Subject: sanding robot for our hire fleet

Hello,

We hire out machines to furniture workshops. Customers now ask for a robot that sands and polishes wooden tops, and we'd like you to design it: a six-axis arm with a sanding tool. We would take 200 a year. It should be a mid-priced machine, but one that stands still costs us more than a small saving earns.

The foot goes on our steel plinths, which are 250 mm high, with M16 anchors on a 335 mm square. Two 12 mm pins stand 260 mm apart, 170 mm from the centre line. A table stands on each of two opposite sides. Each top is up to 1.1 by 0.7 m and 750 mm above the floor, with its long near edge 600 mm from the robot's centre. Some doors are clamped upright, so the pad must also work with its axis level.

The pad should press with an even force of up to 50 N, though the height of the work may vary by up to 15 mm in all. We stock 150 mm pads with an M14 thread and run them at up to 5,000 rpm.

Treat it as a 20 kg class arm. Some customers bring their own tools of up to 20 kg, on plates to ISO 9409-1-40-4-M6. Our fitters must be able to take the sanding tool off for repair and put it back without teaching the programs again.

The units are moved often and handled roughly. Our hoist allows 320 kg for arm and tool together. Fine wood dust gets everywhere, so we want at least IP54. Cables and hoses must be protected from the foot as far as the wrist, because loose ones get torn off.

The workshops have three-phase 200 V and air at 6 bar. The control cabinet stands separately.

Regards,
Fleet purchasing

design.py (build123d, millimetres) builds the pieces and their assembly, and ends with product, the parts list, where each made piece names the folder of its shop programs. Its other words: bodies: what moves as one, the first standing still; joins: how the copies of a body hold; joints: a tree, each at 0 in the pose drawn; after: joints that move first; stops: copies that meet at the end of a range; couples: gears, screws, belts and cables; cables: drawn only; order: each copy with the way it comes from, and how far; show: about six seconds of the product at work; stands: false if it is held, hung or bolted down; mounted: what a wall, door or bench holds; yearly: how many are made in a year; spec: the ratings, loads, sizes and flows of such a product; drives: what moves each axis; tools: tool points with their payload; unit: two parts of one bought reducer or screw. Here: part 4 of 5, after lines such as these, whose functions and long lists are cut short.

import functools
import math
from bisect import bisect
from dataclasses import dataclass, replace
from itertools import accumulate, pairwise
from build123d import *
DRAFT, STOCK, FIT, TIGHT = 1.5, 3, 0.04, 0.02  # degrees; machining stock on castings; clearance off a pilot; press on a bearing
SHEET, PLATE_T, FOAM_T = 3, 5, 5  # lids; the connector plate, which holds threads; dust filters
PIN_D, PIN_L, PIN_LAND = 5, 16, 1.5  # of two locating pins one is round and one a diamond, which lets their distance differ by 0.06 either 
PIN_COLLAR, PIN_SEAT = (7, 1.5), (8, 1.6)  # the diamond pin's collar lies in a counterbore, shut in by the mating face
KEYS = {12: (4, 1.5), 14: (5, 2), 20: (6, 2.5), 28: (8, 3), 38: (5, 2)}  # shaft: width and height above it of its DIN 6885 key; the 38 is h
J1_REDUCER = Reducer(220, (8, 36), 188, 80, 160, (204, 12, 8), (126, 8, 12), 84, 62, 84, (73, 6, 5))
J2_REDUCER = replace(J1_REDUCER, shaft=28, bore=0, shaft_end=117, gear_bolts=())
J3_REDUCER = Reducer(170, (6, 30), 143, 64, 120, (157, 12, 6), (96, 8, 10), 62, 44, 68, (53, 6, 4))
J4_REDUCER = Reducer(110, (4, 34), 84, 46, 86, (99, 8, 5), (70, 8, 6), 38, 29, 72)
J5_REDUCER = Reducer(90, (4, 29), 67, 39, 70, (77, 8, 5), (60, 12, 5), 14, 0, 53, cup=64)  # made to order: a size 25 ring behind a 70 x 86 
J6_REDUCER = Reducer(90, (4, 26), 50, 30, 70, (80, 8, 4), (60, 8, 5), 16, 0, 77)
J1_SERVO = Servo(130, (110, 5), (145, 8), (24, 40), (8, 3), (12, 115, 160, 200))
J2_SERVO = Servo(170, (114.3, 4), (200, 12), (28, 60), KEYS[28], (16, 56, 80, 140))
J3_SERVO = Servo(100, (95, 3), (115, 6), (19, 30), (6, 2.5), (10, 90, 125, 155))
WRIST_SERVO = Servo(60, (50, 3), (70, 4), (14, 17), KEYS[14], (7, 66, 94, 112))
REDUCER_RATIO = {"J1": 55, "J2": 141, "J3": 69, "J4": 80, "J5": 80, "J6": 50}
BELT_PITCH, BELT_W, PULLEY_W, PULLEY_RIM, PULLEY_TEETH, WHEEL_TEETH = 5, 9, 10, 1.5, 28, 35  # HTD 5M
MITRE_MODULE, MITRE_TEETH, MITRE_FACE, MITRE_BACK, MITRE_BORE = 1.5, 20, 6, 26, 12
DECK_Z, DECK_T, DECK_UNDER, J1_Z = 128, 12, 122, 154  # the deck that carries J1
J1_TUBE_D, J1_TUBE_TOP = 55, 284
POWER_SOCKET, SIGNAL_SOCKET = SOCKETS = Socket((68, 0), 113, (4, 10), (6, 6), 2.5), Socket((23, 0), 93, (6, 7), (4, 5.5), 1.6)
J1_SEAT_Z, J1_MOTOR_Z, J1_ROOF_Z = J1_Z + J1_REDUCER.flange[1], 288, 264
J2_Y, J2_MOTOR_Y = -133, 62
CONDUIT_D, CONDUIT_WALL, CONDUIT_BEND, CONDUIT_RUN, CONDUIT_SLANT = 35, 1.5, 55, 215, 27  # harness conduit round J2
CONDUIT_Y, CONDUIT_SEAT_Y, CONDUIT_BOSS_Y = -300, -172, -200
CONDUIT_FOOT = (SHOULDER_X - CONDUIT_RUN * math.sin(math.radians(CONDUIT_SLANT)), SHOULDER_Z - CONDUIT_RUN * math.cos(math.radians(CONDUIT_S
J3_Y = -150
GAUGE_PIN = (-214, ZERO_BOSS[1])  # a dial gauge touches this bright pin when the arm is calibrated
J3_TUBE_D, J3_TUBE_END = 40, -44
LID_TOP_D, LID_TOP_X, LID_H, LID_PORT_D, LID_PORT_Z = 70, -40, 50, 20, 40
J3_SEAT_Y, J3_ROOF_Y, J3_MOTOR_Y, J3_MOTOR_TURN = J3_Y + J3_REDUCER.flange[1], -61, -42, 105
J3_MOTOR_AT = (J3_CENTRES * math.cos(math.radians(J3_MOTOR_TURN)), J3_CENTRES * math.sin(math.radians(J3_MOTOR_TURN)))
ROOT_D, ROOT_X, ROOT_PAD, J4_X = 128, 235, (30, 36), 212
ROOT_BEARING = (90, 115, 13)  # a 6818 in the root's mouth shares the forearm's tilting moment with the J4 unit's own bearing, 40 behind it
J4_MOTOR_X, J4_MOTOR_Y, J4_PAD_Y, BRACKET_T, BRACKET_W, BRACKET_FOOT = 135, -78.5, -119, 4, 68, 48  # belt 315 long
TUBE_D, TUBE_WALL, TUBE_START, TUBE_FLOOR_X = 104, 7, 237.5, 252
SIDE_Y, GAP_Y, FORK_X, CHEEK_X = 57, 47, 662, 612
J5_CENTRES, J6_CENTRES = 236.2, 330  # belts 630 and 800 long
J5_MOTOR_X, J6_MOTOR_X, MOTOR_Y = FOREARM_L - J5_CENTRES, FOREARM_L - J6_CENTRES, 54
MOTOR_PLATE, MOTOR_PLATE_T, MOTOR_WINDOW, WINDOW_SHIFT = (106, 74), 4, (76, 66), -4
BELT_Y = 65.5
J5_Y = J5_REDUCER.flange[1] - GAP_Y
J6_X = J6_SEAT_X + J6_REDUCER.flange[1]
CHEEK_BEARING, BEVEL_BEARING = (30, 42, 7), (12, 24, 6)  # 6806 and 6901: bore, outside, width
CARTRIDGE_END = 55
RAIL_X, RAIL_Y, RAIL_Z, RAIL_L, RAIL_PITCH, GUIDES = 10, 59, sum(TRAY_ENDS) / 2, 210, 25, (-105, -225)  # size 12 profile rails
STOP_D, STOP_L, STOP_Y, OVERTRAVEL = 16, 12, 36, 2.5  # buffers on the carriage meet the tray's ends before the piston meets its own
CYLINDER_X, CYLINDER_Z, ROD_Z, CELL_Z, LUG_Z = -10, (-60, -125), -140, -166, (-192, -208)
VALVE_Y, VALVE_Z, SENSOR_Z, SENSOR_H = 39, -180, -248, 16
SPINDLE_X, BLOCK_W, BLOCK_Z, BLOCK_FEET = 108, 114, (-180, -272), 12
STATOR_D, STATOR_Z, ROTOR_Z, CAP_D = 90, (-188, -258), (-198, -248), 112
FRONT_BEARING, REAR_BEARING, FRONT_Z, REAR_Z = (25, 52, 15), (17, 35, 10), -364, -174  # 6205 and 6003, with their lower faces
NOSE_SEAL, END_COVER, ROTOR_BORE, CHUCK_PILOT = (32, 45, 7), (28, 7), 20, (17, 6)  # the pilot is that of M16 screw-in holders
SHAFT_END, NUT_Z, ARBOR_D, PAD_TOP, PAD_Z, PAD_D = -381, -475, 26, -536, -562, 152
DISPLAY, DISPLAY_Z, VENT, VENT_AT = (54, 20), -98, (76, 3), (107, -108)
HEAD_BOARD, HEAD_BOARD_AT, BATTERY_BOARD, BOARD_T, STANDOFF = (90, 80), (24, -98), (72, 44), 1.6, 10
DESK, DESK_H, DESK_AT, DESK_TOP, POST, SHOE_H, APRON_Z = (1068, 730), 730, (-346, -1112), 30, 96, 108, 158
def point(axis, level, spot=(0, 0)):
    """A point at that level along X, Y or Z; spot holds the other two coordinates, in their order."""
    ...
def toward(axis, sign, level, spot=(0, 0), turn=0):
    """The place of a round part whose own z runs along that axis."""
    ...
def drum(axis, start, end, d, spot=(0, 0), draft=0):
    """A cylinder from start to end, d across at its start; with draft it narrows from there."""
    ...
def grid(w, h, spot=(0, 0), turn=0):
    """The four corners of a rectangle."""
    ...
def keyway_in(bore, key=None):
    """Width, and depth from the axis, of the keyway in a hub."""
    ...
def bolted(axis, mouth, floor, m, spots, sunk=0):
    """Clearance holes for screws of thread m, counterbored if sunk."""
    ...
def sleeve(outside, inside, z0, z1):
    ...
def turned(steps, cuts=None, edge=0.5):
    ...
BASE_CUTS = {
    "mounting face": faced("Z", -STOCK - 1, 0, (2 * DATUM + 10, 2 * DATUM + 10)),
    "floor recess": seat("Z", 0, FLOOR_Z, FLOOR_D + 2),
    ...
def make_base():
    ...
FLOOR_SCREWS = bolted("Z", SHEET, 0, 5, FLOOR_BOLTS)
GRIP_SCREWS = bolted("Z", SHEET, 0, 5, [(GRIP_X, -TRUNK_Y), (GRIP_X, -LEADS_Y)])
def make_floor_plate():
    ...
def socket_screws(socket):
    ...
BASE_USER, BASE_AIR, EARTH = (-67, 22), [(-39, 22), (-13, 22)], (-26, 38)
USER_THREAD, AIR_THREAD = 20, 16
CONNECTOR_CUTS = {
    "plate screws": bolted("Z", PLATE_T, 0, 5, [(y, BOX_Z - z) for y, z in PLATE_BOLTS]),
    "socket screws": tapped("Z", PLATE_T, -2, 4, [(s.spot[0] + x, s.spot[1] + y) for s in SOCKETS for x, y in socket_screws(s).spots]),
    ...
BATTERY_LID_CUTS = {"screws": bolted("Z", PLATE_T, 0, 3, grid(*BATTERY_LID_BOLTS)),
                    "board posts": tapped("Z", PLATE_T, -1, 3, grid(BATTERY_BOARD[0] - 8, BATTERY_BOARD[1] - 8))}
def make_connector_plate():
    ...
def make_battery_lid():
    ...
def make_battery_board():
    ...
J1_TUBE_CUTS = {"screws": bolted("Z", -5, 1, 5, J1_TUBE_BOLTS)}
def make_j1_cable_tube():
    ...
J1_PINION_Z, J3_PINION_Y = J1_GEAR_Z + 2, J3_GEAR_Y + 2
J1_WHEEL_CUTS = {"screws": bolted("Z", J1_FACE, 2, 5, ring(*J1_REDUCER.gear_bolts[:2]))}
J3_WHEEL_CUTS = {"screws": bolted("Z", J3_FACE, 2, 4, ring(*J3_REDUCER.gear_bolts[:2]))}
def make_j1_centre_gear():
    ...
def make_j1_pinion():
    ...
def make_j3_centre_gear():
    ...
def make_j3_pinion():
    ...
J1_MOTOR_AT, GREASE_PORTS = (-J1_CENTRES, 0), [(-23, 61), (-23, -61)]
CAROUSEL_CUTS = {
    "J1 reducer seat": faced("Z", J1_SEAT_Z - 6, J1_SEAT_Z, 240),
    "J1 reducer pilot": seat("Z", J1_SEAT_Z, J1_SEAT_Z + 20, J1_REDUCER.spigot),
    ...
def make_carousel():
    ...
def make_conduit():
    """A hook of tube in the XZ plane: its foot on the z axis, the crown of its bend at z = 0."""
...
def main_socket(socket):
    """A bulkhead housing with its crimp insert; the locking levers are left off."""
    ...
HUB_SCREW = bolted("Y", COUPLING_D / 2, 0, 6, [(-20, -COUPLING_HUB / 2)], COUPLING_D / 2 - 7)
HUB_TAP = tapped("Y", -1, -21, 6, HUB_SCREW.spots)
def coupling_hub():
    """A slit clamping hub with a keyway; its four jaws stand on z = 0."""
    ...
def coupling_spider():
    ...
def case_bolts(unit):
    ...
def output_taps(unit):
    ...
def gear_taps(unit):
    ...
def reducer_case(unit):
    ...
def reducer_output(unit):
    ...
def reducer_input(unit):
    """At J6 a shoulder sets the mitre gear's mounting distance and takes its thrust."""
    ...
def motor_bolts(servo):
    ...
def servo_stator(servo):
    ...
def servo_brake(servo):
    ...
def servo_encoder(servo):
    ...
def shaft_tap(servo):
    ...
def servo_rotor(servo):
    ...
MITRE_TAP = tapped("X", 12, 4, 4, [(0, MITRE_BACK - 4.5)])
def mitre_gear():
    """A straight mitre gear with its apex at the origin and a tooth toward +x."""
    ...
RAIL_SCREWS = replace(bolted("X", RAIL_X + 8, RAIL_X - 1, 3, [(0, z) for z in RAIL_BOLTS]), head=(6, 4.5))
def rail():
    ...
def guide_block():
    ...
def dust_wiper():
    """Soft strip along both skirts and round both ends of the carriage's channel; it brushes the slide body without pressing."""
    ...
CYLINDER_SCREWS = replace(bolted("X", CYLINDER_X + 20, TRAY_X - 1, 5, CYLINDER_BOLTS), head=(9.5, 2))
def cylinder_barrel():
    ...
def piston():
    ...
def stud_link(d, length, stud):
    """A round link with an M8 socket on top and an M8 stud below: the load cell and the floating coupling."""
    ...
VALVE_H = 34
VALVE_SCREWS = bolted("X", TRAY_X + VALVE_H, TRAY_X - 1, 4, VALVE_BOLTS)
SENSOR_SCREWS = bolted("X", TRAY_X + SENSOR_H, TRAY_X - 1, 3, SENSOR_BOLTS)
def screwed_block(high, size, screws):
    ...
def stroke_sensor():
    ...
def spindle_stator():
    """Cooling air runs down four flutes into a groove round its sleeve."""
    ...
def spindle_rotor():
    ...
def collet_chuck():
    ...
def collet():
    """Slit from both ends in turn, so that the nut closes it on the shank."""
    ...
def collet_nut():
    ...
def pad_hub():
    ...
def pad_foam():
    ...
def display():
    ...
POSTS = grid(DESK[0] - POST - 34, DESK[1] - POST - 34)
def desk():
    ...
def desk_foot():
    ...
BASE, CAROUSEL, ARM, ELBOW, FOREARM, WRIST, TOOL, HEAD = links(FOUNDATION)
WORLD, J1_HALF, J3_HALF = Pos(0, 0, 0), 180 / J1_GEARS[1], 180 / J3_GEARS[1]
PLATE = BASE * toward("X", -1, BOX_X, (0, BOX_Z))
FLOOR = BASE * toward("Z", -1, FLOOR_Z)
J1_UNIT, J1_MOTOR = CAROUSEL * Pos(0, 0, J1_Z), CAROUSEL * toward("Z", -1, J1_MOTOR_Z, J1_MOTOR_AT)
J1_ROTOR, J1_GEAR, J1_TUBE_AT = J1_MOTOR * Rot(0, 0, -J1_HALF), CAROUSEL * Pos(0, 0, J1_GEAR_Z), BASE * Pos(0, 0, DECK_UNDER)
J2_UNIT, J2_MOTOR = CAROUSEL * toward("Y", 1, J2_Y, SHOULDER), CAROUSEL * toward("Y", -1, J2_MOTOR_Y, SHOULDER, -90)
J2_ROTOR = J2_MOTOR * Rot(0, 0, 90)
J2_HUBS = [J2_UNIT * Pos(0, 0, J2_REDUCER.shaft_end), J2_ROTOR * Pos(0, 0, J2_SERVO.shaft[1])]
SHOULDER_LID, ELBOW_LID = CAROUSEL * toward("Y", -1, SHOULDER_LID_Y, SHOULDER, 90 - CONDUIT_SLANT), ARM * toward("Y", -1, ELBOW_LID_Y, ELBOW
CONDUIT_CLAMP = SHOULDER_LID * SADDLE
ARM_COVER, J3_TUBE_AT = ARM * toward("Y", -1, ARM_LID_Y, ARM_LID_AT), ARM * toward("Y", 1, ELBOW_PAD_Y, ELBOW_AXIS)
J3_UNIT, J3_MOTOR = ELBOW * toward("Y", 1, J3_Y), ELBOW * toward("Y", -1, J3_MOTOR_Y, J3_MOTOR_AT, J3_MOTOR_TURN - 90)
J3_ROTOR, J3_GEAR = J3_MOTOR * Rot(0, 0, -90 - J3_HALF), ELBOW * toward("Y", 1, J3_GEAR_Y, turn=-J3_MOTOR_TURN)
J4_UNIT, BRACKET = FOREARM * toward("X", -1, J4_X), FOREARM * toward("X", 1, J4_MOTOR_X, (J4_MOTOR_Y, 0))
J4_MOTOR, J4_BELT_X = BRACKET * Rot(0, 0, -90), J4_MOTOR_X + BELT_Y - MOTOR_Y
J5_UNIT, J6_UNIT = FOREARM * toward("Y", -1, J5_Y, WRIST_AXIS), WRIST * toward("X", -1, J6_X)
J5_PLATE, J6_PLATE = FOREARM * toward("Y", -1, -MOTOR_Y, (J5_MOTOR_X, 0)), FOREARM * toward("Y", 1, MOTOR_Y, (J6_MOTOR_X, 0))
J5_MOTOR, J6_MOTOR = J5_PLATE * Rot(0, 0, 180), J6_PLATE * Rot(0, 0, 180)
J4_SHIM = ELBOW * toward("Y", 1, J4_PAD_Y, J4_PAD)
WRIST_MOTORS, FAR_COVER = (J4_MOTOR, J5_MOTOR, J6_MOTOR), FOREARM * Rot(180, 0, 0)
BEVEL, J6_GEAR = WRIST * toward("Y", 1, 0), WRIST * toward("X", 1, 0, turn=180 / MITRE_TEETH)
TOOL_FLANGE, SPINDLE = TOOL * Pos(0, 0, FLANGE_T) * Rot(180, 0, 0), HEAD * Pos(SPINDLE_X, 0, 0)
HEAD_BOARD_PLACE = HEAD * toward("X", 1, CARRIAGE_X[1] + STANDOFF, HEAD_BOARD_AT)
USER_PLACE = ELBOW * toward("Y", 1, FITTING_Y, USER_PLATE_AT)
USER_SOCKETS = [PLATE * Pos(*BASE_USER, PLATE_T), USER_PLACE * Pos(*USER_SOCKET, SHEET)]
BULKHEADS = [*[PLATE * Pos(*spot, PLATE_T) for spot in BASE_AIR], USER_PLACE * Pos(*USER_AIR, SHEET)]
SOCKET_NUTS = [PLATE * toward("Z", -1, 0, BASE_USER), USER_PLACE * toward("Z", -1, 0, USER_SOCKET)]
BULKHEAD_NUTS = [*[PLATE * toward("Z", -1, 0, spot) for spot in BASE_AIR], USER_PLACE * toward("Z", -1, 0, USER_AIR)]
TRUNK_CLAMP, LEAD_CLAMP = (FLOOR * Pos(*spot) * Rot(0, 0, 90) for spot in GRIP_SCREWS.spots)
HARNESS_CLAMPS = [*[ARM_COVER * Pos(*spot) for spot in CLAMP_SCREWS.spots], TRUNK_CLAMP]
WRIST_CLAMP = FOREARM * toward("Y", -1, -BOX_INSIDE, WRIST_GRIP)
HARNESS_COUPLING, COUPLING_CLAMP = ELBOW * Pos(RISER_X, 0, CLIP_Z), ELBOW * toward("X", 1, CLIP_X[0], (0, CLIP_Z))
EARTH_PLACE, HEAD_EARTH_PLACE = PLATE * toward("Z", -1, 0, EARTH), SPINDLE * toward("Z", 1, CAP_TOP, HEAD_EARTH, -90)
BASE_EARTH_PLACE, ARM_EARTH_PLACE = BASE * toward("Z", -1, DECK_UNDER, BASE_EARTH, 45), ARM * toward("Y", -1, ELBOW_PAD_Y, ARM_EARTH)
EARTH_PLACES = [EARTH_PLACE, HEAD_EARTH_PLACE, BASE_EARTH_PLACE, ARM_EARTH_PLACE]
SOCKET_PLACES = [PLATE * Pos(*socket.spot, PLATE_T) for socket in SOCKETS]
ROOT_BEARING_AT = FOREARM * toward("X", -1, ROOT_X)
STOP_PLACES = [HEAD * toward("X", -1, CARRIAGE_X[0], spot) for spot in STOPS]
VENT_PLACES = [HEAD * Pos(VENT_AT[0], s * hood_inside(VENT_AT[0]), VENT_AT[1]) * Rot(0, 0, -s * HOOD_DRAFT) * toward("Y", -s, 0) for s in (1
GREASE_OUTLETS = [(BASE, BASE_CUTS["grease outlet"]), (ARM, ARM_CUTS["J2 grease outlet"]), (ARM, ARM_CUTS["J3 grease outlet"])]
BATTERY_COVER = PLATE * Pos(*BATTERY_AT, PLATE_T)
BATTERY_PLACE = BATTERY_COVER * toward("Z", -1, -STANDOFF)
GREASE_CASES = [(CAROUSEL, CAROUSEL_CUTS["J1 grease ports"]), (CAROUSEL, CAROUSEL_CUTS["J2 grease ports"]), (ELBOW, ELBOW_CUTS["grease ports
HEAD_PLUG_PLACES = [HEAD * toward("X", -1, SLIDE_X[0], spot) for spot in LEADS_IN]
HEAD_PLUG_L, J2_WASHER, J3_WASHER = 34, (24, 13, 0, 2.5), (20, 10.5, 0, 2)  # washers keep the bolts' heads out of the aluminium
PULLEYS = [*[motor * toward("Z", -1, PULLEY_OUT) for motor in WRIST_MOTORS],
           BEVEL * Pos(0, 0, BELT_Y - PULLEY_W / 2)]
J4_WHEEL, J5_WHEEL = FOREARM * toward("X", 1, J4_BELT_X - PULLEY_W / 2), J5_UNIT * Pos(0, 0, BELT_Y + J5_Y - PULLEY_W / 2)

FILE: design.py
def pin_pair(frame, cuts):
    """The places of a round pin and a diamond pin, each half sunk in its hole, with their x along the line between them."""
    hole = cuts["round pin"]
    first, second = (point(hole.axis, hole.mouth - hole.out * PIN_L / 2, spot) for spot in hole.spots + cuts["diamond pin"].spots)
    return [frame * Location(Plane(foot, x_dir=second - first, z_dir=point(hole.axis, hole.out))) for foot in (first, second)]


ROUND_PINS, DIAMOND_PINS = zip(pin_pair(FOREARM, FOREARM_CUTS), pin_pair(TOOL, ADAPTER_CUTS), pin_pair(HEAD, CARRIAGE_CUTS))


@dataclass(frozen=True)
class Screws:
    """A set of screws: the link that carries them, where their heads bear, thread and length."""
    link: str
    places: list
    m: int
    length: int
    standard: str = "ISO4762"


def screws(link, frames, holes, length, standard="ISO4762", washer=0):
    frames = frames if isinstance(frames, (list, tuple)) else [frames]
    return Screws(link, [frame * place * Pos(0, 0, washer) for frame in frames for place in holes.seats()], holes.thread, length, standard)


def board_holes(size):
    return bolted("Z", BOARD_T, 0, 3, grid(size[0] - 8, size[1] - 8))


def end_screw(link, rotor, servo):
    m = shaft_tap(servo).d
    return Screws(link, [rotor * Pos(0, 0, servo.shaft[1] + 3.5)], m, 16)


def grub(link, frame, shaft, z, length):
    """An M4 set screw that bears on a hub's key and keeps the hub in its place."""
    return Screws(link, [frame * toward("X", 1, shaft / 2 + KEYS[shaft][1] + length, (0, z))], 4, length, "ISO4026")


# Cap screws are class 12.9. Screws and threaded fittings go in with medium thread locker, which also seals them; those that carry earth go in dry.
BUTTON = "ISO7380"
SCREWS = {
    "Floor screw": screws("base", FLOOR, FLOOR_SCREWS, 10, BUTTON),
    "Floor clamp screw": screws("base", FLOOR, GRIP_SCREWS, 14, BUTTON),
    "Connector plate screw": screws("base", PLATE, CONNECTOR_CUTS["plate screws"], 14),
    "Socket screw": Screws("base", [frame * place for frame, socket in zip(SOCKET_PLACES, SOCKETS) for place in socket_screws(socket).seats()], 4, 8),
    "Earth screw": Screws("base", [EARTH_PLACE * Pos(0, 0, 1.8)], 5, 12),
    "Base earth screw": Screws("base", [BASE_EARTH_PLACE * Pos(0, 0, 1.8)], 5, 10),
    "Arm earth screw": Screws("lower arm", [ARM_EARTH_PLACE * Pos(0, 0, 1.8)], 5, 10),
    "Battery lid screw": screws("base", BATTERY_COVER, BATTERY_LID_CUTS["screws"], 8),
    "Battery board screw": screws("base", BATTERY_PLACE, board_holes(BATTERY_BOARD), 6),
    "J1 output bolt": screws("base", BASE, BASE_CUTS["reducer bolts"], 50),
    "J1 tube screw": screws("base", J1_TUBE_AT, J1_TUBE_CUTS["screws"], 14),
    "J1 case bolt": screws("carousel", J1_UNIT, case_bolts(J1_REDUCER), 35),
    "J1 gear screw": screws("J1 gear", J1_GEAR, J1_WHEEL_CUTS["screws"], 30),
    "J1 motor bolt": screws("carousel", J1_MOTOR, motor_bolts(J1_SERVO), 25),
    "J1 pinion screw": end_screw("J1 rotor", J1_ROTOR, J1_SERVO),
    "J2 case bolt": screws("carousel", J2_UNIT, case_bolts(J2_REDUCER), 35),
    "J2 motor bolt": screws("carousel", J2_MOTOR, motor_bolts(J2_SERVO), 35),
    "Coupling screw": screws("J2 rotor", J2_HUBS, HUB_SCREW, 20),
    "Conduit set screw": Screws("carousel", [CAROUSEL * toward("X", 1, CONDUIT_FOOT[0] + CONDUIT_D / 2 + 10, *CAROUSEL_CUTS["conduit lock"].spots)], 6, 10, "ISO4026"),
    "J2 output bolt": screws("lower arm", ARM, ARM_CUTS["J2 bolts"], 45, washer=J2_WASHER[3]),
    "J3 output bolt": screws("lower arm", ARM, ARM_CUTS["J3 bolts"], 35, washer=J3_WASHER[3]),
    "J3 tube screw": screws("lower arm", J3_TUBE_AT, J3_TUBE_CUTS["screws"], 12),
    "Conduit clamp screw": screws("carousel", CONDUIT_CLAMP, CONDUIT_CLAMP_SCREWS, 30),  # tightened to 2.5 N m
    "Elbow lid screw": screws("lower arm", ELBOW_LID, ELBOW_LID_SCREWS, 12, BUTTON),
    "Arm lid screw": screws("lower arm", ARM_COVER, ARM_LID_SCREWS, 12, BUTTON),
    "Clamp screw": screws("lower arm", ARM_COVER, CLAMP_SCREWS, 14, BUTTON),
    "J3 case bolt": screws("elbow", J3_UNIT, case_bolts(J3_REDUCER), 30),
    "J3 gear screw": screws("J3 gear", J3_GEAR, J3_WHEEL_CUTS["screws"], 22),
    "J3 motor bolt": screws("elbow", J3_MOTOR, motor_bolts(J3_SERVO), 20),
    "J3 pinion screw": end_screw("J3 rotor", J3_ROTOR, J3_SERVO),
    "J4 case bolt": screws("elbow", J4_UNIT, case_bolts(J4_REDUCER), 35),
    "J4 motor screw": screws("elbow", J4_MOTOR, motor_bolts(WRIST_SERVO), 12),
    "Bracket screw": screws("elbow", ELBOW, ELBOW_CUTS["bracket screws"], 12),
    "Coupling clamp screw": screws("elbow", ELBOW, ELBOW_CUTS["clamp screw"], 30, BUTTON),
    "Elbow cover screw": screws("elbow", ELBOW, ELBOW_COVER_CUTS["screws"], 50),
    "User plate screw": screws("elbow", USER_PLACE, USER_PLATE_CUTS["screws"], 8),
    "J4 motor pulley screw": grub("J4 rotor", PULLEYS[0], WRIST_SERVO.shaft[0], PULLEY_W / 2, 10),
    "J4 pulley screw": grub("J4 input", J4_WHEEL, J4_REDUCER.shaft, PULLEY_W / 2, 4),
    "J4 output bolt": screws("forearm", FOREARM, bolted("X", TUBE_FLOOR_X, J4_X, 6, FOREARM_CUTS["J4 bolts"].spots), 50),
    "J5 case screw": screws("forearm", FOREARM, FOREARM_CUTS["J5 unit screws"], 20),
    "J5 motor screw": screws("forearm", J5_MOTOR, motor_bolts(WRIST_SERVO), 12),
    "J6 motor screw": screws("forearm", J6_MOTOR, motor_bolts(WRIST_SERVO), 12),
    "J5 plate screw": screws("forearm", J5_PLATE, bolted("Z", MOTOR_PLATE_T, 0, 4, MOTOR_PLATE_SLOTS), 12, BUTTON),
    "J6 plate screw": screws("forearm", J6_PLATE, bolted("Z", MOTOR_PLATE_T, 0, 4, MOTOR_PLATE_SLOTS), 12, BUTTON),
    "Wrist clamp screw": screws("forearm", FOREARM, FOREARM_CUTS["clamp screw"], 20, BUTTON),
    "Cheek screw": screws("forearm", FOREARM, CHEEK_CUTS["screws"], 20),
    "Far nose screw": screws("forearm", FOREARM, FOREARM_CUTS["nose screws"], 16),
    "Near nose screw": screws("forearm", FOREARM, CHEEK_CUTS["nose screws"], 16),
    "Near cover screw": screws("forearm", FOREARM, BELT_COVER_CUTS["screws"], 16),
    "Far cover screw": screws("forearm", FAR_COVER, BELT_COVER_CUTS["screws"], 16),
    "J5 motor pulley screw": grub("J5 rotor", PULLEYS[1], WRIST_SERVO.shaft[0], PULLEY_W / 2, 10),
    "J6 motor pulley screw": grub("J6 rotor", PULLEYS[2], WRIST_SERVO.shaft[0], PULLEY_W / 2, 10),
    "J5 pulley screw": grub("J5 input", J5_WHEEL, J5_REDUCER.shaft, PULLEY_W / 2, 10),
    "J6 pulley screw": grub("bevel shaft", PULLEYS[3], WRIST_SERVO.shaft[0], PULLEY_W / 2, 10),
    "Driving mitre screw": grub("bevel shaft", BEVEL, MITRE_BORE, MITRE_TAP.spots[0][1], 4),
    "Driven mitre screw": grub("J6 input", J6_GEAR, MITRE_BORE, MITRE_TAP.spots[0][1], 4),
    "J5 output screw": screws("wrist", WRIST, WRIST_CUTS["J5 bolts"], 50),
    "Cartridge screw": screws("wrist", BEVEL, CARTRIDGE_CUTS["screws"], 10),
    "J6 case screw": screws("wrist", J6_UNIT, case_bolts(J6_REDUCER), 25),
    "Flange screw": screws("flange", TOOL_FLANGE, FLANGE_CUTS["screws"], 14),
    "Adapter screw": screws("flange", TOOL, ADAPTER_CUTS["flange screws"], 25),
    "Slide screw": screws("flange", TOOL, ADAPTER_CUTS["slide screws"], 30),
    "Rail screw": screws("flange", [HEAD * Pos(0, s * RAIL_Y, RAIL_Z) for s in (1, -1)], RAIL_SCREWS, 10),
    "Cylinder screw": screws("flange", HEAD, CYLINDER_SCREWS, 45),
    "Valve screw": screws("flange", [HEAD * Pos(0, s * VALVE_Y, VALVE_Z) for s in (1, -1)], VALVE_SCREWS, 40),
    "Sensor screw": screws("flange", HEAD * Pos(0, 0, SENSOR_Z), SENSOR_SCREWS, 22),
    "Guide screw": screws("carriage", HEAD, CARRIAGE_CUTS["guide screws"], 10),
    "Stop screw": Screws("carriage", [place * Pos(0, 0, STOP_L) for place in STOP_PLACES], 6, 20),
    "Lug screw": screws("carriage", HEAD, CARRIAGE_CUTS["lug screws"], 16),
    "Spindle block screw": screws("carriage", HEAD, BLOCK_CUTS["foot screws"], 20),
    "Head board screw": screws("carriage", HEAD_BOARD_PLACE, board_holes(HEAD_BOARD), 6),
    "Rear cap screw": screws("carriage", SPINDLE, REAR_CAP_CUTS["screws"], 16),
    "Head earth screw": Screws("carriage", [HEAD_EARTH_PLACE * Pos(0, 0, 1.8)], 5, 10),
    "Snout screw": screws("carriage", SPINDLE, SNOUT_CUTS["screws"], 30),
    "Front cap screw": screws("carriage", SPINDLE, FRONT_CAP_CUTS["screws"], 14),
    "Near hood screw": screws("carriage", HEAD, HOOD_SCREWS[0], 10, BUTTON),
    "Far hood screw": screws("carriage", HEAD, HOOD_SCREWS[1], 10, BUTTON),
}


def fitted(name):
    s = SCREWS[name]
    shape = {"ISO4762": cap_screw, "ISO7380": button_screw, "ISO4026": set_screw}[s.standard](s.m, s.length)
    return [place * shape for place in s.places]


def at_each(places, shape):
    return [place * shape for place in places]


def in_holes(frame, cut, shape):
    return at_each([frame * place for place in cut.seats()], shape)


if __name__ == "__main__":
    assembly = Compound(children=[
        BASE * make_base(),  # Base-1
        FLOOR * make_floor_plate(),  # Floor plate-1
        PLATE * make_connector_plate(),  # Connector plate-1
        SOCKET_PLACES[0] * main_socket(POWER_SOCKET),  # Main socket-1
        SOCKET_PLACES[1] * main_socket(SIGNAL_SOCKET),  # Signal socket-1
        *in_holes(BASE, BASE_CUTS["deck tooling"], blind_plug()),  # Deck plug
        *at_each(USER_SOCKETS, fitting(USER_THREAD, 10, 26, 25, 20)),  # User socket
        *at_each(SOCKET_NUTS, nut(USER_THREAD, 24)),  # Socket nut
        *at_each(BULKHEADS, fitting(AIR_THREAD, 10, 20, 19, 14, 6)),  # Air bulkhead
        *at_each(BULKHEAD_NUTS, nut(AIR_THREAD, 20)),  # Bulkhead nut
        *at_each(EARTH_PLACES, turned(sleeve(10, 5.3, 0, 0.8), edge=0)),  # Earth lock washer
        *at_each(EARTH_PLACES, ring_lug()),  # Earth lug
        PLATE * Pos(*EARTH, PLATE_T) * nut(5, 8, 4.7),  # Earth nut-1
        BATTERY_COVER * make_battery_lid(),  # Battery lid-1
        *at_each([BATTERY_COVER * toward("Z", -1, 0, spot) for spot in BATTERY_LID_CUTS["board posts"].spots], spacer()),  # Battery board post
        BATTERY_PLACE * make_battery_board(),  # Battery board-1
        J1_TUBE_AT * make_j1_cable_tube(),  # J1 cable tube-1
        BASE * Pos(0, 0, J1_Z) * reducer_output(J1_REDUCER),  # J1 reducer output-1
        J1_UNIT * reducer_case(J1_REDUCER),  # J1 reducer case-1
        J1_UNIT * reducer_input(J1_REDUCER),  # J1 reducer input-1

        *at_each([unit * Pos(0, 0, J1_REDUCER.flange[1] + 7.4) for unit in (J1_UNIT, J2_UNIT)], o_ring(J1_REDUCER)),  # Large O-ring
        J1_GEAR * make_j1_centre_gear(),  # J1 centre gear-1
        CAROUSEL * make_carousel(),  # Carousel-1
        CAROUSEL * Pos(0, 0, J1_ROOF_Z + 8) * Rot(180, 0, 0) * lip_seal(J1_TUBE_D, 70, 8),  # J1 lip seal-1
        *at_each([frame * cut.seats()[0] for frame, cut in GREASE_CASES], fitting(8, 8, 10, 7, 12)),  # Grease nipple
        *at_each([frame * place for frame, cut in GREASE_CASES for place in cut.seats()[1:]], fitting(8, 8, 10, 9, 4)),  # Grease plug
        *at_each([frame * cut.seats()[0] for frame, cut in GREASE_OUTLETS], fitting(8, 8, 10, 9, 4)),  # Outlet plug
        *in_holes(CAROUSEL, CAROUSEL_CUTS["eye bolts"], eye_bolt()),  # Eye bolt
        J1_MOTOR * servo_stator(J1_SERVO),  # J1 motor stator-1
        J1_MOTOR * servo_brake(J1_SERVO),  # J1 brake-1
        J1_MOTOR * servo_encoder(J1_SERVO),  # J1 encoder-1
        J1_ROTOR * servo_rotor(J1_SERVO),  # J1 motor rotor-1
        CAROUSEL * toward("Z", 1, J1_PINION_Z, J1_MOTOR_AT, J1_HALF) * make_j1_pinion(),  # J1 pinion-1
        J1_ROTOR * Pos(0, 0, J1_SERVO.shaft[1] + 0.5) * turned(sleeve(32, 6.4, 0, 3)),  # J1 end washer-1
        J2_UNIT * reducer_case(J2_REDUCER),  # J2 reducer case-1
        J2_UNIT * reducer_input(J2_REDUCER),  # J2 reducer input-1
        ARM * toward("Y", 1, J2_Y) * reducer_output(J2_REDUCER),  # J2 reducer output-1
        *at_each(J2_HUBS, coupling_hub()),  # J2 coupling
        J2_HUBS[0] * coupling_spider(),  # Coupling spider-1
        J2_MOTOR * servo_stator(J2_SERVO),  # J2 motor stator-1
        J2_MOTOR * servo_brake(J2_SERVO),  # J2 brake-1
        J2_MOTOR * servo_encoder(J2_SERVO),  # J2 encoder-1
        J2_ROTOR * servo_rotor(J2_SERVO),  # J2 motor rotor-1
        CAROUSEL * toward("Y", 1, CONDUIT_Y, CONDUIT_FOOT, CONDUIT_SLANT - 90) * make_conduit(),  # Conduit-1
        ARM * make_lower_arm(),  # Lower arm-1
        SHOULDER_LID * make_shoulder_lid(),  # Shoulder lid-1
        SHOULDER_LID * v_ring(),  # Shoulder V-ring-1
        *in_holes(SHOULDER_LID, SHOULDER_LID_CUTS["port"], blind_plug(LID_PORT_D, LID_PORT_D + 6)),  # Lid plug
        CONDUIT_CLAMP * grommet(),  # Conduit grommet-1
        CONDUIT_CLAMP * make_conduit_clamp(),  # Conduit clamp-1
        ELBOW_LID * make_elbow_lid(),  # Elbow lid-1
        ARM_COVER * make_arm_lid(),  # Arm lid-1
        *at_each(HARNESS_CLAMPS, cable_clamp(30.2)),  # Harness clamp
        LEAD_CLAMP * cable_clamp(21.4),  # Lead clamp-1
        *in_holes(ARM, ARM_CUTS["J2 bolts"], turned(sleeve(*J2_WASHER), edge=0)),  # J2 washer
        *in_holes(ARM, ARM_CUTS["J3 bolts"], turned(sleeve(*J3_WASHER), edge=0)),  # J3 washer
        *in_holes(ARM, ARM_CUTS["buffer stud"], buffer()),  # Elbow buffer
        *in_holes(ARM, ARM_CUTS["tooling"], blind_plug()),  # Arm plug
        ARM * toward("X", 1, ARM_CUTS["gauge pin"].floor, GAUGE_PIN) * dowel(10, 18),  # Gauge pin-1
        J3_TUBE_AT * make_j3_cable_tube(),  # J3 cable tube-1
        ARM * toward("Y", 1, J3_Y, ELBOW_AXIS) * reducer_output(J3_REDUCER),  # J3 reducer output-1
        J3_UNIT * reducer_case(J3_REDUCER),  # J3 reducer case-1
        J3_UNIT * Rot(0, 0, -J3_MOTOR_TURN) * reducer_input(J3_REDUCER),  # J3 reducer input-1
        J3_UNIT * Pos(0, 0, J3_REDUCER.flange[1] + 7.4) * o_ring(J3_REDUCER),  # Small O-ring-1
        J3_GEAR * make_j3_centre_gear(),  # J3 centre gear-1
        ELBOW * make_elbow_housing(),  # Elbow housing-1
        ELBOW * toward("Y", -1, J3_ROOF_Y + 7) * lip_seal(J3_TUBE_D, 52, 7),  # J3 lip seal-1
        *in_holes(ELBOW, ELBOW_CUTS["side tooling"], blind_plug()),  # Side plug
        *in_holes(ELBOW, ELBOW_CUTS["rear tooling"], blind_plug()),  # Rear plug
        J3_MOTOR * servo_stator(J3_SERVO),  # J3 motor stator-1
        J3_MOTOR * servo_brake(J3_SERVO),  # J3 brake-1
        J3_MOTOR * servo_encoder(J3_SERVO),  # J3 encoder-1
        J3_ROTOR * servo_rotor(J3_SERVO),  # J3 motor rotor-1
        ELBOW * toward("Y", 1, J3_PINION_Y, J3_MOTOR_AT, 180 - J3_MOTOR_TURN + J3_HALF) * make_j3_pinion(),  # J3 pinion-1
        J3_ROTOR * Pos(0, 0, J3_SERVO.shaft[1] + 0.5) * turned(sleeve(27, 5.3, 0, 3)),  # J3 end washer-1
        ELBOW * make_elbow_cover(),  # Elbow cover-1
        USER_PLACE * make_user_plate(),  # User plate-1
        BRACKET * make_j4_motor_bracket(),  # J4 motor bracket-1
        J4_SHIM * make_j4_belt_shim(),  # J4 belt shim-1
        HARNESS_COUPLING * harness_coupling(),  # Harness coupling-1
        COUPLING_CLAMP * cable_clamp(PLUG_D - FIT),  # Coupling clamp-1
        *at_each(WRIST_MOTORS, servo_stator(WRIST_SERVO)),  # Wrist motor stator
        *at_each(WRIST_MOTORS, servo_brake(WRIST_SERVO)),  # Wrist brake
        *at_each(WRIST_MOTORS, servo_encoder(WRIST_SERVO)),  # Wrist encoder
        *at_each(WRIST_MOTORS, servo_rotor(WRIST_SERVO)),  # Wrist motor rotor
        *at_each(PULLEYS, make_pulley()),  # Pulley
        J4_WHEEL * make_j4_pulley(),  # J4 pulley-1
        J5_WHEEL * make_j5_pulley(),  # J5 pulley-1
        BRACKET * Pos(0, 0, BELT_Y - MOTOR_Y) * make_belt(-J4_MOTOR_Y, WHEEL_TEETH),  # J4 belt-1
        J4_UNIT * reducer_case(J4_REDUCER),  # J4 reducer case-1
        J4_UNIT * reducer_input(J4_REDUCER),  # J4 wave generator-1
        J4_UNIT * reducer_output(J4_REDUCER),  # J4 reducer output-1
        FOREARM * make_forearm(),  # Forearm-1
        ROOT_BEARING_AT * bearing_ring(ROOT_BEARING, False),  # Root bearing inner-1
        ROOT_BEARING_AT * bearing_ring(ROOT_BEARING, True),  # Root bearing outer-1
        FOREARM * toward("X", 1, J4_X - LIP_Z) * make_j4_cable_tube(),  # J4 cable tube-1
        *in_holes(FOREARM, FOREARM_CUTS["large gland"], fitting(16, 8, 19, 18, 20, 7.5)),  # Large gland
        *in_holes(FOREARM, FOREARM_CUTS["small glands"], fitting(12, 8, 15, 14, 17, 6.5)),  # Small gland
        WRIST_CLAMP * cable_clamp(14),  # Wrist lead clamp-1
        FOREARM * make_cheek(),  # Cheek-1
        ROUND_PINS[0] * dowel(PIN_D, PIN_L),  # Cheek pin-1
        *at_each(DIAMOND_PINS, diamond_pin(PIN_D, PIN_L, PIN_COLLAR)),  # Diamond pin
        FOREARM * make_fork_nose(),  # Fork nose-1
        *at_each([J5_PLATE, J6_PLATE], make_motor_plate()),  # Motor plate
        J5_PLATE * Pos(0, 0, BELT_Y - MOTOR_Y) * make_belt(J5_CENTRES, WHEEL_TEETH),  # J5 belt-1
        J6_PLATE * Pos(0, 0, BELT_Y - MOTOR_Y) * make_belt(J6_CENTRES),  # J6 belt-1
        *at_each([FOREARM, FAR_COVER], make_belt_cover()),  # Belt cover
        J5_UNIT * reducer_case(J5_REDUCER),  # J5 reducer case-1
        J5_UNIT * reducer_input(J5_REDUCER),  # J5 wave generator-1
        WRIST * toward("Y", -1, J5_Y) * reducer_output(J5_REDUCER),  # J5 reducer output-1
        WRIST * make_wrist_body(),  # Wrist body-1
        *in_holes(WRIST, WRIST_CUTS["grease ports"], set_screw(6, 6)),  # Wrist grease plug
        BEVEL * make_bevel_cartridge(),  # Bevel cartridge-1
        BEVEL * Pos(0, 0, GAP_Y) * bearing_ring(CHEEK_BEARING, False),  # Cheek bearing inner-1
        BEVEL * Pos(0, 0, GAP_Y) * bearing_ring(CHEEK_BEARING, True),  # Cheek bearing outer-1
        *at_each([BEVEL * Pos(0, 0, z) for z in (MITRE_BACK, CARTRIDGE_END - BEVEL_BEARING[2])], bearing_ring(BEVEL_BEARING, False)),  # Bevel bearing inner
        *at_each([BEVEL * Pos(0, 0, z) for z in (MITRE_BACK, CARTRIDGE_END - BEVEL_BEARING[2])], bearing_ring(BEVEL_BEARING, True)),  # Bevel bearing outer
        BEVEL * make_bevel_shaft(),  # Bevel shaft-1
        BEVEL * parallel_key(BEVEL_SHAFT_CUTS["gear keyseat"]),  # Gear key-1
        BEVEL * parallel_key(BEVEL_SHAFT_CUTS["pulley keyseat"]),  # Pulley key-1
        *at_each([BEVEL, J6_GEAR], mitre_gear()),  # Mitre gear
        J6_UNIT * reducer_case(J6_REDUCER),  # J6 reducer case-1
        J6_GEAR * toward("Z", -1, J6_X) * reducer_input(J6_REDUCER),  # J6 wave generator-1
        TOOL * Pos(0, 0, FLANGE_T) * reducer_output(J6_REDUCER),  # J6 reducer output-1
        TOOL_FLANGE * make_tool_flange(),  # Tool flange-1
        TOOL_FLANGE * Pos(*FLANGE_PIN[0], FLANGE_CUTS["tool pin"].floor) * diamond_pin(6, PIN_L),  # Flange pin-1
        TOOL * make_head_adapter(),  # Head adapter-1
        ROUND_PINS[1] * dowel(PIN_D, PIN_L),  # Slide pin-1
        HEAD * make_slide_body(),  # Slide body-1
        HEAD_PLUG_PLACES[0] * fitting(16, 8, 19, 18, HEAD_PLUG_L),  # Spindle plug-1
        HEAD_PLUG_PLACES[1] * fitting(12, 8, 15, 14, HEAD_PLUG_L),  # Bus plug-1
        HEAD_PLUG_PLACES[2] * fitting(12, 8, 15, 14, HEAD_PLUG_L, 4),  # Air plug-1
        *in_holes(HEAD, SLIDE_CUTS["side ports"], fitting(10, 7, 13, 12, 7, 3)),  # Exhaust filter
        *at_each([HEAD * Pos(0, s * RAIL_Y, RAIL_Z) for s in (1, -1)], rail()),  # Rail
        *at_each([HEAD * Pos(0, *spot) for spot in GUIDE_SPOTS], guide_block()),  # Guide block
        HEAD * cylinder_barrel(),  # Force cylinder-1
        HEAD * Pos(CYLINDER_X, 0, 0) * piston(),  # Piston-1
        HEAD * Pos(CYLINDER_X, 0, ROD_Z) * stud_link(24, ROD_Z - CELL_Z, 10),  # Load cell-1
        HEAD * Pos(CYLINDER_X, 0, CELL_Z) * stud_link(20, CELL_Z - LUG_Z[0], 12),  # Floating coupling-1
        HEAD * make_drive_lug(),  # Drive lug-1
        *at_each([HEAD * Pos(0, s * VALVE_Y, VALVE_Z) for s in (1, -1)], screwed_block(VALVE_H, (23, 54), VALVE_SCREWS)),  # Proportional valve
        HEAD * Pos(0, 0, SENSOR_Z) * stroke_sensor(),  # Stroke sensor-1
        HEAD * Pos(SENSOR_X, 0, LUG_Z[1]) * drum("Z", 7, -42, 4),  # Sensor rod-1
        HEAD * make_carriage(),  # Carriage-1
        HEAD * dust_wiper(),  # Dust wiper-1
        *at_each(STOP_PLACES, turned(sleeve(10, 6.2, 0, STOP_L), edge=0.2)),  # Stop sleeve
        *at_each(STOP_PLACES, turned(sleeve(STOP_D, 10, 1, STOP_L - 0.5))),  # Stop buffer
        ROUND_PINS[2] * dowel(PIN_D, PIN_L),  # Block pin-1
        *in_holes(HEAD, CARRIAGE_CUTS["board posts"], spacer()),  # Head board post
        HEAD_BOARD_PLACE * make_head_board(),  # Head board-1
        HEAD * make_spindle_block(),  # Spindle block-1
        *in_holes(HEAD, BLOCK_CUTS["front ports"], fitting(10, 6, 21, 19, 14, 6)),  # Cooling vent
        *in_holes(HEAD, BLOCK_CUTS["side port"], fitting(10, 6, 32, 30, 16, 4)),  # Cooling silencer
        SPINDLE * Pos(*AIR_IN, CAP_TOP) * fitting(5, 5, 9, 8, 14, 1.3),  # Cooling inlet-1
        SPINDLE * Pos(*STATOR_LEAD, CAP_TOP) * fitting(12, 8, 15, 14, 17, 7.1),  # Stator gland-1
        SPINDLE * Pos(0, 0, REAR_TOP) * preload_spring(),  # Preload washer-1
        SPINDLE * spindle_stator(),  # Spindle stator-1
        SPINDLE * spindle_rotor(),  # Spindle rotor-1
        SPINDLE * parallel_key(SPINDLE_SHAFT_CUTS["rotor keyseat"]),  # Rotor key-1
        SPINDLE * Pos(0, 0, ROTOR_Z[0]) * lock_nut(ROTOR_BORE, 32, ROTOR_NUT_T),  # Rotor nut-1
        SPINDLE * Pos(0, 0, COVER_TOP) * end_cover(),  # End cover-1
        SPINDLE * Pos(0, 0, NOSE_SEAL_Z) * lip_seal(*NOSE_SEAL),  # Spindle lip seal-1
        SPINDLE * make_rear_cap(),  # Rear cap-1
        SPINDLE * make_spindle_snout(),  # Spindle snout-1
        SPINDLE * make_front_cap(),  # Front cap-1
        SPINDLE * make_spindle_shaft(),  # Spindle shaft-1
        *at_each([SPINDLE * Pos(0, 0, FRONT_Z + k * FRONT_BEARING[2]) for k in (0, 1)], bearing_ring(FRONT_BEARING, False)),  # Front bearing inner
        *at_each([SPINDLE * Pos(0, 0, FRONT_Z + k * FRONT_BEARING[2]) for k in (0, 1)], bearing_ring(FRONT_BEARING, True)),  # Front bearing outer
        SPINDLE * Pos(0, 0, REAR_Z) * bearing_ring(REAR_BEARING, False),  # Rear bearing inner-1
        SPINDLE * Pos(0, 0, REAR_Z) * bearing_ring(REAR_BEARING, True),  # Rear bearing outer-1
        SPINDLE * Pos(0, 0, FRONT_TOP) * lock_nut(SHAFT_THREAD[0], 38, LOCK_NUT_T),  # Lock nut-1
        SPINDLE * collet_chuck(),  # Collet chuck-1
        SPINDLE * collet(),  # Collet-1
        SPINDLE * collet_nut(),  # Collet nut-1
        SPINDLE * make_pad_arbor(),  # Pad arbor-1
        SPINDLE * pad_hub(),  # Pad hub-1
        SPINDLE * pad_foam(),  # Pad foam-1
        SPINDLE * drum("Z", PAD_Z, PAD_Z + 1, PAD_D),  # Abrasive disc-1
        HEAD * make_hood(),  # Hood-1
        HEAD * Pos(0, 0, BLOCK_Z[0]) * make_floor_filter(),  # Floor filter-1
        *at_each(VENT_PLACES, make_vent_filter()),  # Vent filter
        HEAD * Pos(0, 0, DISPLAY_Z) * display(),  # Force display-1
        Pos(*DESK_AT) * desk(),  # Desk-1
        *at_each([Pos(*DESK_AT) * Pos(*spot) for spot in POSTS], desk_foot()),  # Desk foot
        *fitted("Floor screw"),  # Floor screw
        *fitted("Floor clamp screw"),  # Floor clamp screw
        *fitted("Connector plate screw"),  # Connector plate screw
        *fitted("Socket screw"),  # Socket screw
        *fitted("Earth screw"),  # Earth screw
        *fitted("Base earth screw"),  # Base earth screw
        *fitted("Arm earth screw"),  # Arm earth screw
        *fitted("Battery lid screw"),  # Battery lid screw
        *fitted("Battery board screw"),  # Battery board screw
        *fitted("J1 output bolt"),  # J1 output bolt
        *fitted("J1 tube screw"),  # J1 tube screw
        *fitted("J1 case bolt"),  # J1 case bolt
        *fitted("J1 gear screw"),  # J1 gear screw
        *fitted("J1 motor bolt"),  # J1 motor bolt
        *fitted("J1 pinion screw"),  # J1 pinion screw
        *fitted("J2 case bolt"),  # J2 case bolt
        *fitted("J2 motor bolt"),  # J2 motor bolt
        *fitted("Coupling screw"),  # Coupling screw
        *fitted("Conduit set screw"),  # Conduit set screw
        *fitted("J2 output bolt"),  # J2 output bolt
        *fitted("J3 output bolt"),  # J3 output bolt
        *fitted("J3 tube screw"),  # J3 tube screw
        *fitted("Conduit clamp screw"),  # Conduit clamp screw
        *fitted("Elbow lid screw"),  # Elbow lid screw
        *fitted("Arm lid screw"),  # Arm lid screw
        *fitted("Clamp screw"),  # Clamp screw
        *fitted("J3 case bolt"),  # J3 case bolt
        *fitted("J3 gear screw"),  # J3 gear screw
        *fitted("J3 motor bolt"),  # J3 motor bolt
        *fitted("J3 pinion screw"),  # J3 pinion screw
        *fitted("J4 case bolt"),  # J4 case bolt
        *fitted("J4 motor screw"),  # J4 motor screw
        *fitted("Bracket screw"),  # Bracket screw
        *fitted("Coupling clamp screw"),  # Coupling clamp screw
        *fitted("Elbow cover screw"),  # Elbow cover screw
        *fitted("User plate screw"),  # User plate screw
        *fitted("J4 motor pulley screw"),  # J4 motor pulley screw
        *fitted("J4 pulley screw"),  # J4 pulley screw
        *fitted("J4 output bolt"),  # J4 output bolt
        *fitted("J5 case screw"),  # J5 case screw
        *fitted("J5 motor screw"),  # J5 motor screw
        *fitted("J6 motor screw"),  # J6 motor screw
        *fitted("J5 plate screw"),  # J5 plate screw
        *fitted("J6 plate screw"),  # J6 plate screw
        *fitted("Wrist clamp screw"),  # Wrist clamp screw
        *fitted("Cheek screw"),  # Cheek screw
        *fitted("Far nose screw"),  # Far nose screw
        *fitted("Near nose screw"),  # Near nose screw
        *fitted("Near cover screw"),  # Near cover screw
        *fitted("Far cover screw"),  # Far cover screw
        *fitted("J5 motor pulley screw"),  # J5 motor pulley screw
        *fitted("J6 motor pulley screw"),  # J6 motor pulley screw
        *fitted("J5 pulley screw"),  # J5 pulley screw
        *fitted("J6 pulley screw"),  # J6 pulley screw
        *fitted("Driving mitre screw"),  # Driving mitre screw
        *fitted("Driven mitre screw"),  # Driven mitre screw
        *fitted("J5 output screw"),  # J5 output screw
        *fitted("Cartridge screw"),  # Cartridge screw
        *fitted("J6 case screw"),  # J6 case screw
        *fitted("Flange screw"),  # Flange screw
        *fitted("Adapter screw"),  # Adapter screw
        *fitted("Slide screw"),  # Slide screw
        *fitted("Rail screw"),  # Rail screw
        *fitted("Cylinder screw"),  # Cylinder screw
        *fitted("Valve screw"),  # Valve screw
        *fitted("Sensor screw"),  # Sensor screw
        *fitted("Guide screw"),  # Guide screw
        *fitted("Stop screw"),  # Stop screw
        *fitted("Lug screw"),  # Lug screw
        *fitted("Spindle block screw"),  # Spindle block screw
        *fitted("Head board screw"),  # Head board screw
        *fitted("Rear cap screw"),  # Rear cap screw
        *fitted("Head earth screw"),  # Head earth screw
        *fitted("Snout screw"),  # Snout screw
        *fitted("Front cap screw"),  # Front cap screw
        *fitted("Near hood screw"),  # Near hood screw
        *fitted("Far hood screw"),  # Far hood screw
    ])


# ---------------------------------------------------------------- The product
BLUE, OLIVE, BLACK = "#0a1ed8 paint", "#5c6438 paint", "black paint"
# The foundry delivers the iron castings stress relieved and the aluminium ones heat treated to T6.
# Their milled faces have the edges broken 0.3; where a cut runs out in curved or upright cast skin, its edge is dressed by hand before paint.
IRON, DUCTILE, CAST_AL, ALU, GEAR_STEEL = "cast iron", "ductile iron", "aluminium A356", "aluminium 6061-T6", "case-hardening steel 16MnCr5"


def made(name, material, finish, **more):
    return {name: {"folder": name.lower().replace(" ", "_"), "material": material, "finish": finish, **more}}


def bought(name, what, grams=None, finish="steel", material="steel", **more):
    return {name: {"bought": what, "finish": finish, "material": material, **({"grams": grams} if grams else {}), **more}}


def tapped_threads(cut):
    return [{"male": False, "d": cut.d, "pitch": cut.pitch, "from": list(point(cut.axis, cut.mouth, s)), "to": list(point(cut.axis, cut.floor, s))} for s in cut.spots]


def thread(male, d, pitch, start, end):
    return {"male": male, "d": d, "pitch": pitch, "from": [0, 0, start], "to": [0, 0, end]}


def stud(d, pitch, length):
    return [thread(True, d, pitch, 0, -length)]


def reducer(joint, unit, what, grams, input_name, finish=BLUE):
    what = f"{what}, {REDUCER_RATIO[joint]}:1"
    return {**bought(f"{joint} reducer case", what, grams[0], finish, threads=tapped_threads(case_bolts(unit)) if unit.cup else []),
            **bought(f"{joint} reducer output", what, grams[1], finish, threads=tapped_threads(output_taps(unit))),
            **bought(f"{joint} {input_name}", what, grams[2], threads=tapped_threads(gear_taps(unit)) if unit.gear_bolts else [])}


def servo(name, size, what, grams):
    what = f"AC servo motor 200 V {what} with 24 V brake, thermal protector and absolute encoder"
    return {**bought(f"{name} motor stator", what, grams[0], BLACK),
            **bought(f"{name} motor rotor", what, grams[1], threads=tapped_threads(shaft_tap(size))),
            **bought(f"{name} brake", what, grams[2], BLACK), **bought(f"{name} encoder", what, grams[3], "#2b2b2b paint", "aluminium")}


def bearing(name, number, size, grams):
    what = f"sealed ball bearing {number}, {size[0]} x {size[1]} x {size[2]}"
    return {**bought(f"{name} bearing inner", what, 0.3 * grams), **bought(f"{name} bearing outer", what, 0.7 * grams)}  # the balls go with the outer ring

def n(name, *which):
    """The copies of a piece: all of a set of screws, the numbers given, or the only one."""
    return [f"{name}-{k}" for k in which or range(1, len(SCREWS[name].places) + 1 if name in SCREWS else 2)]


def one(*names):
    return [copy for name in names for copy in n(name)]


def at(frame, x=0, y=0, z=0):
    return list((frame * Pos(x, y, z)).position)


def way(frame, axis):
    """The direction of one of a frame's axes, such as "-Y"."""
    return list(Vector(at(frame, *point(axis[-1], -1 if axis[0] == "-" else 1))) - frame.position)


def hinge(name, on, moves, frame, axis, limits=None, pose=0):
    return {"name": name, "type": "hinge", "on": on, "moves": moves, "at": at(frame), "axis": way(frame, axis),
            **({"range": [v - pose for v in limits]} if limits else {})}


def put(copies, frame=None, axis="Z", travel=60):
    copies = one(copies) if isinstance(copies, str) else copies
    return {"put": copies, **({"from": way(frame, axis), "travel": travel} if frame else {})}


def drive_in(name, which=None, travel=0):
    """A set of screws, along their own axis."""
    s = SCREWS[name]
    return put(n(name, *(which or ())), s.places[which[0] - 1 if which else 0], "Z", travel or s.length + 10)


def group(name, steps, frame, axis, travel):
    return [{"group": name, "steps": steps}, put([f"@{name}"], frame, axis, travel)]


def motor_parts(name, k=1):
    return [f"{name} {part}-{k}" for part in ("motor stator", "brake", "encoder", "motor rotor")]


def reducer_parts(joint):
    return one(f"{joint} reducer case", f"{joint} reducer output", f"{joint} reducer input" if joint < "J4" else f"{joint} wave generator")


def washers(joint):
    return n(f"{joint} washer", *range(1, len(SCREWS[f"{joint} output bolt"].places) + 1))


def rings(name, k=1):
    return [f"{name} bearing inner-{k}", f"{name} bearing outer-{k}"]


def earth_stud(k, screw):
    frame = EARTH_PLACES[k - 1]
    return [put(n("Earth lock washer", k), frame, "Z", 10), put(n("Earth lug", k), frame, "Z", 10), drive_in(screw)]


def wrist_motor(joint, k, plate):
    frame = WRIST_MOTORS[k - 1]
    return [put(plate), put(motor_parts("Wrist", k), frame, "-Z", 30), drive_in(f"{joint} motor screw", travel=120),
            put(n("Pulley", k), frame, "Z", 25), drive_in(f"{joint} motor pulley screw")]


PAD, CHUCK = "sanding pad 150 mm, 8500 rpm, with steel M14 insert and hook-and-loop abrasive disc P120", "ER20 collet chuck M16 with ground 17 mm pilot and 12 mm collet"
RAILS, CYLINDER = "profile rail size 12 x 210 with two guide blocks", "low-friction air cylinder 25 x 25 stroke"
STOP = "polyurethane buffer bush 16 x 12, bonded to a steel sleeve"
SPINDLE_MOTOR = "frameless spindle motor 200 V 1 kW 6000 rpm with cooling sleeve and thermal protector"
STROKE_SENSOR, CLAMP = "linear position sensor 25 mm with M4 rod, 24 V, 0 to 10 V out", "stand-off cable clamp with rubber liner and M5 insert"
pieces = {
    **made("Base", IRON, BLUE), **made("Floor plate", "steel DC01", BLUE), **made("Connector plate", "steel DC01", BLUE),
    **made("Battery lid", "steel DC01", BLUE), **made("Battery board", "FR4", "green plastic"), **made("J1 cable tube", ALU, "aluminium"),
    **made("J1 centre gear", GEAR_STEEL, "steel"), **made("J1 pinion", GEAR_STEEL, "steel"),
    **made("Carousel", DUCTILE, BLUE), **made("Conduit clamp", ALU, BLUE), **made("Conduit", "mild steel S235", BLUE),
    **made("Lower arm", CAST_AL, BLUE), **made("Shoulder lid", CAST_AL, BLUE), **made("Elbow lid", "steel DC01", BLUE),
    **made("Arm lid", "steel DC01", BLUE), **made("J3 cable tube", ALU, "aluminium"),
    **made("J3 centre gear", GEAR_STEEL, "steel"), **made("J3 pinion", GEAR_STEEL, "steel"),
    **made("Elbow housing", CAST_AL, BLUE), **made("Elbow cover", CAST_AL, BLUE), **made("User plate", "steel DC01", BLUE),
    **made("J4 motor bracket", "steel DC01", "zinc steel"), **made("J4 belt shim", "steel DC01", "zinc steel"),
    **made("Pulley", ALU, "aluminium"), **made("J4 pulley", ALU, "aluminium"), **made("J5 pulley", ALU, "aluminium"), **made("Forearm", CAST_AL, BLUE),
    **made("J4 cable tube", "acetal (POM)", "white plastic"), **made("Cheek", ALU, BLUE), **made("Fork nose", ALU, BLUE),
    **made("Motor plate", "steel DC01", "zinc steel"), **made("Belt cover", CAST_AL, BLUE), **made("Wrist body", ALU, BLUE),
    **made("Bevel cartridge", "steel C45", "blackened steel"), **made("Bevel shaft", "alloy steel 42CrMo4", "blackened steel"),
    **made("Tool flange", "steel C45", BLUE), **made("Head adapter", ALU, OLIVE), **made("Slide body", ALU, OLIVE),
    **made("Carriage", ALU, OLIVE), **made("Drive lug", ALU, "aluminium"), **made("Spindle block", ALU, OLIVE),
    **made("Rear cap", ALU, "aluminium"), **made("Spindle snout", ALU, OLIVE), **made("Front cap", ALU, OLIVE),
    **made("Spindle shaft", "alloy steel 42CrMo4", "chrome"), **made("Pad arbor", "alloy steel 42CrMo4", "chrome"),
    **made("Hood", "PC-ABS V0", OLIVE), **made("Head board", "FR4", "green plastic"),
    **made("Floor filter", "foam", "black rubber"), **made("Vent filter", "foam", "black rubber"),
    **reducer("J1", J1_REDUCER, "hollow-shaft cycloidal reducer size 220, 1100 N m", (8300, 8400, 2000), "reducer input"),
    **reducer("J2", J2_REDUCER, "cycloidal reducer size 220, 1250 N m", (8300, 8400, 1900), "reducer input"),
    **reducer("J3", J3_REDUCER, "hollow-shaft cycloidal reducer size 170, 420 N m", (4100, 3900, 1000), "reducer input"),
    **reducer("J4", J4_REDUCER, "sealed hollow-shaft strain wave reducer size 25, 82 N m, greased for life, with crossed roller bearing", (950, 750, 450), "wave generator"),
    **reducer("J5", J5_REDUCER, "sealed strain wave reducer size 25, 82 N m, greased for life, in a 90 mm case with crossed roller bearing", (640, 540, 200), "wave generator"),
    **reducer("J6", J6_REDUCER, "sealed strain wave reducer size 20, 33 N m, greased for life, with crossed roller bearing", (480, 420, 150), "wave generator"),
    **servo("J1", J1_SERVO, "1.5 kW 8.3 N m, 4500 rpm at most,", (5000, 2400, 1800, 400)),
    **servo("J2", J2_SERVO, "2.5 kW 12 N m, 4500 rpm at most,", (6800, 3400, 3000, 800)),
    **servo("J3", J3_SERVO, "1 kW 4.8 N m, 4500 rpm at most,", (2900, 1300, 1000, 300)),
    **servo("Wrist", WRIST_SERVO, "400 W 1.27 N m, 7000 rpm at most,", (800, 380, 330, 90)),
    **bought("J1 end washer", "shaft end washer 6.4 x 32 x 3", 18), **bought("J3 end washer", "shaft end washer 5.3 x 27 x 3", 13),
    "J2 washer": {"bought": "ISO7089 M12"}, "J3 washer": {"bought": "ISO7089 M10"}, "Earth nut": {"bought": "ISO4032 M5"},
    "Large O-ring": {"bought": "ORING 185x2", "material": "rubber NBR"}, "Small O-ring": {"bought": "ORING 140x2", "material": "rubber NBR"},
    **bought("J1 lip seal", "rotary shaft seal 55 x 70 x 8 NBR", 22, "black rubber", "rubber NBR"),
    **bought("J3 lip seal", "rotary shaft seal 40 x 52 x 7 NBR", 11, "black rubber", "rubber NBR"),
    **bought("Main socket", "heavy-duty connector housing size 16B with crimp insert, 40 poles and earth, 16 A 500 V", 290, "grey paint", "aluminium"),
    **bought("Signal socket", "heavy-duty connector housing size 10B with crimp insert, 42 poles and earth, 10 A 250 V", 220, "grey paint", "aluminium"),
    **bought("J2 coupling", "clamping hub of a backlash-free jaw coupling size 24, bore 28 with keyway", 150, "aluminium", "aluminium",
             threads=tapped_threads(replace(HUB_TAP, floor=-15))),
    **bought("Coupling spider", "jaw coupling spider size 24, 98 Shore A, 60 N m", 18, "#c0281e plastic", "TPU"),
    **bought("User socket", "round socket M20, 17 poles, with cap", 55, "chrome", "brass", threads=stud(USER_THREAD, 1.5, 10)),
    **bought("Socket nut", "lock nut M20 x 1.5", 8, "chrome", "brass", threads=[thread(False, USER_THREAD, 1.5, 0, 5)]),
    **bought("Air bulkhead", "push-in air bulkhead M16, 10 bar", 35, "chrome", "brass", threads=stud(AIR_THREAD, 1.5, 10)),
    **bought("Bulkhead nut", "lock nut M16 x 1.5", 6, "chrome", "brass", threads=[thread(False, AIR_THREAD, 1.5, 0, 5)]),
    **{k: v for name in ("Battery board post", "Head board post") for k, v in bought(
        name, "hex spacer M3 x 10, male and female", 2, "brass", "brass", threads=stud(3, 0.5, 5) + [thread(False, 3, 0.5, STANDOFF, STANDOFF - 7)]).items()},
    **bought("Earth lock washer", "serrated lock washer DIN 6798 A 5.3", 0.3), **bought("Earth lug", "crimp ring lug M5, 2.5 mm2", 1, "copper", "copper"),
    **bought("Grease nipple", "grease nipple M8", 5, "zinc steel", threads=stud(8, 1.25, 8)),
    **{k: v for name in ("Grease plug", "Outlet plug") for k, v in bought(
        name, "screw plug M8 with sealing ring", 5, "blackened steel", threads=stud(8, 1.25, 8)).items()},
    **bought("Wrist grease plug", "flush taper plug M6", 1, BLUE, threads=stud(6, 1, 6)),
    **bought("Eye bolt", "eye bolt DIN 580 M12", 180, "white paint", threads=stud(12, 1.75, 20)),
    **bought("Conduit grommet", "slit rubber strain-relief insert for a cable clamp, 25 x 37 x 16", 12, "black rubber", "rubber NBR"),
    **bought("Shoulder V-ring", "V-ring axial lip seal VL-170 NBR, free bore 153", 18, "black rubber", "rubber NBR"),
    **bought("Lid plug", "blind plug 20 mm", 4, BLUE, "rubber NBR"),
    **bought("Harness clamp", f"{CLAMP}, 30 mm", 14, "black plastic", "PA6", threads=[thread(False, 5, 0.8, 0, -13)]),
    **bought("Lead clamp", f"{CLAMP}, 21 mm", 12, "black plastic", "PA6", threads=[thread(False, 5, 0.8, 0, -13)]),
    **bought("Wrist lead clamp", f"{CLAMP}, 14 mm", 10, "black plastic", "PA6", threads=[thread(False, 5, 0.8, 0, -13)]),
    **bought("Coupling clamp", f"{CLAMP}, 38 mm", 16, "black plastic", "PA6", threads=[thread(False, 5, 0.8, 0, -13)]),
    **bought("Harness coupling", "in-line plug and socket, 36 poles and one air way, 250 V 10 A", 70, "black plastic", "PA6"),
    **bought("Elbow buffer", "rubber buffer 36 x 52 with M8 stud", 75, "black rubber", "rubber NR", threads=stud(8, 1.25, 13)),
    **{k: v for name in ("Deck plug", "Arm plug", "Side plug", "Rear plug") for k, v in bought(name, "blind plug 6.6 mm", 1, BLUE, "rubber NBR").items()},
    **bought("J4 belt", "toothed belt HTD 315-5M-9", 11, "black rubber", "rubber CR"),
    **bought("J5 belt", "toothed belt HTD 630-5M-9", 20, "black rubber", "rubber CR"),
    **bought("J6 belt", "toothed belt HTD 800-5M-9", 27, "black rubber", "rubber CR"),
    **bought("Large gland", "cable gland M16 IP68", 12, "black plastic", "PA6", threads=stud(16, 1.5, 8)),
    **bought("Small gland", "cable gland M12 IP68, 3 to 6.5 mm", 7, "black plastic", "PA6", threads=stud(12, 1.5, 8)),
    **bought("Stator gland", "cable gland M12 IP68, 4 to 7 mm", 7, "black plastic", "PA6", threads=stud(12, 1.5, 8)),
    **bought("Spindle plug", "round panel socket M16 with plug, 5 poles and earth, 250 V 12 A", 40, "chrome", "zinc", threads=stud(16, 1.5, 8)),
    **bought("Bus plug", "round panel socket M12 with plug, 4 poles", 22, "chrome", "zinc", threads=stud(12, 1.5, 8)),
    **bought("Air plug", "quick air coupling M12 for 6 mm hose, 10 bar", 22, "chrome", "brass", threads=stud(12, 1.5, 8)),
    "Cheek pin": {"bought": "ISO2338 5x16"}, "Slide pin": {"bought": "ISO2338 5x16"},
    "Block pin": {"bought": "ISO2338 5x16"}, "Gauge pin": {"bought": "ISO2338 10x18", "finish": "chrome"},
    **bought("Diamond pin", "hardened diamond locating pin 5 x 16 with collar, press-fit shank r6", 2.4),
    **bought("Flange pin", "hardened diamond locating pin 6 x 16, press-fit shank r6", 2.9),  # the spigot centres the tool, and the pin only clocks it
    # Bearings that are pressed at both rings have C3 clearance
    **bearing("Root", "6818-2RS", ROOT_BEARING, 280), **bearing("Cheek", "6806-2RS C3", CHEEK_BEARING, 26), **bearing("Bevel", "6901-2RS C3", BEVEL_BEARING, 11),
    **bearing("Front", "6205-2RZ C3", FRONT_BEARING, 130), **bearing("Rear", "6003-2RZ", REAR_BEARING, 39),
    **bought("Mitre gear", "hardened mitre gear, module 1.5, 20 teeth, bore 12 with keyway", 38,
             threads=tapped_threads(replace(MITRE_TAP, mouth=11, floor=keyway_in(MITRE_BORE)[1]))),
    **bought("Gear key", "parallel key DIN 6885 A 4 x 4 x 10", 1.1), **bought("Pulley key", "parallel key DIN 6885 A 5 x 5 x 8", 1.3),
    **bought("Rotor key", "parallel key DIN 6885 A 6 x 6 x 32", 8.6),
    **bought("Stop sleeve", STOP, 4.5), **bought("Stop buffer", STOP, 1.5, "black rubber", "TPU"),
    **bought("Dust wiper", "self-adhesive soft felt strip 4 x 2.5, cut to length", 2, "grey plastic", "felt"),
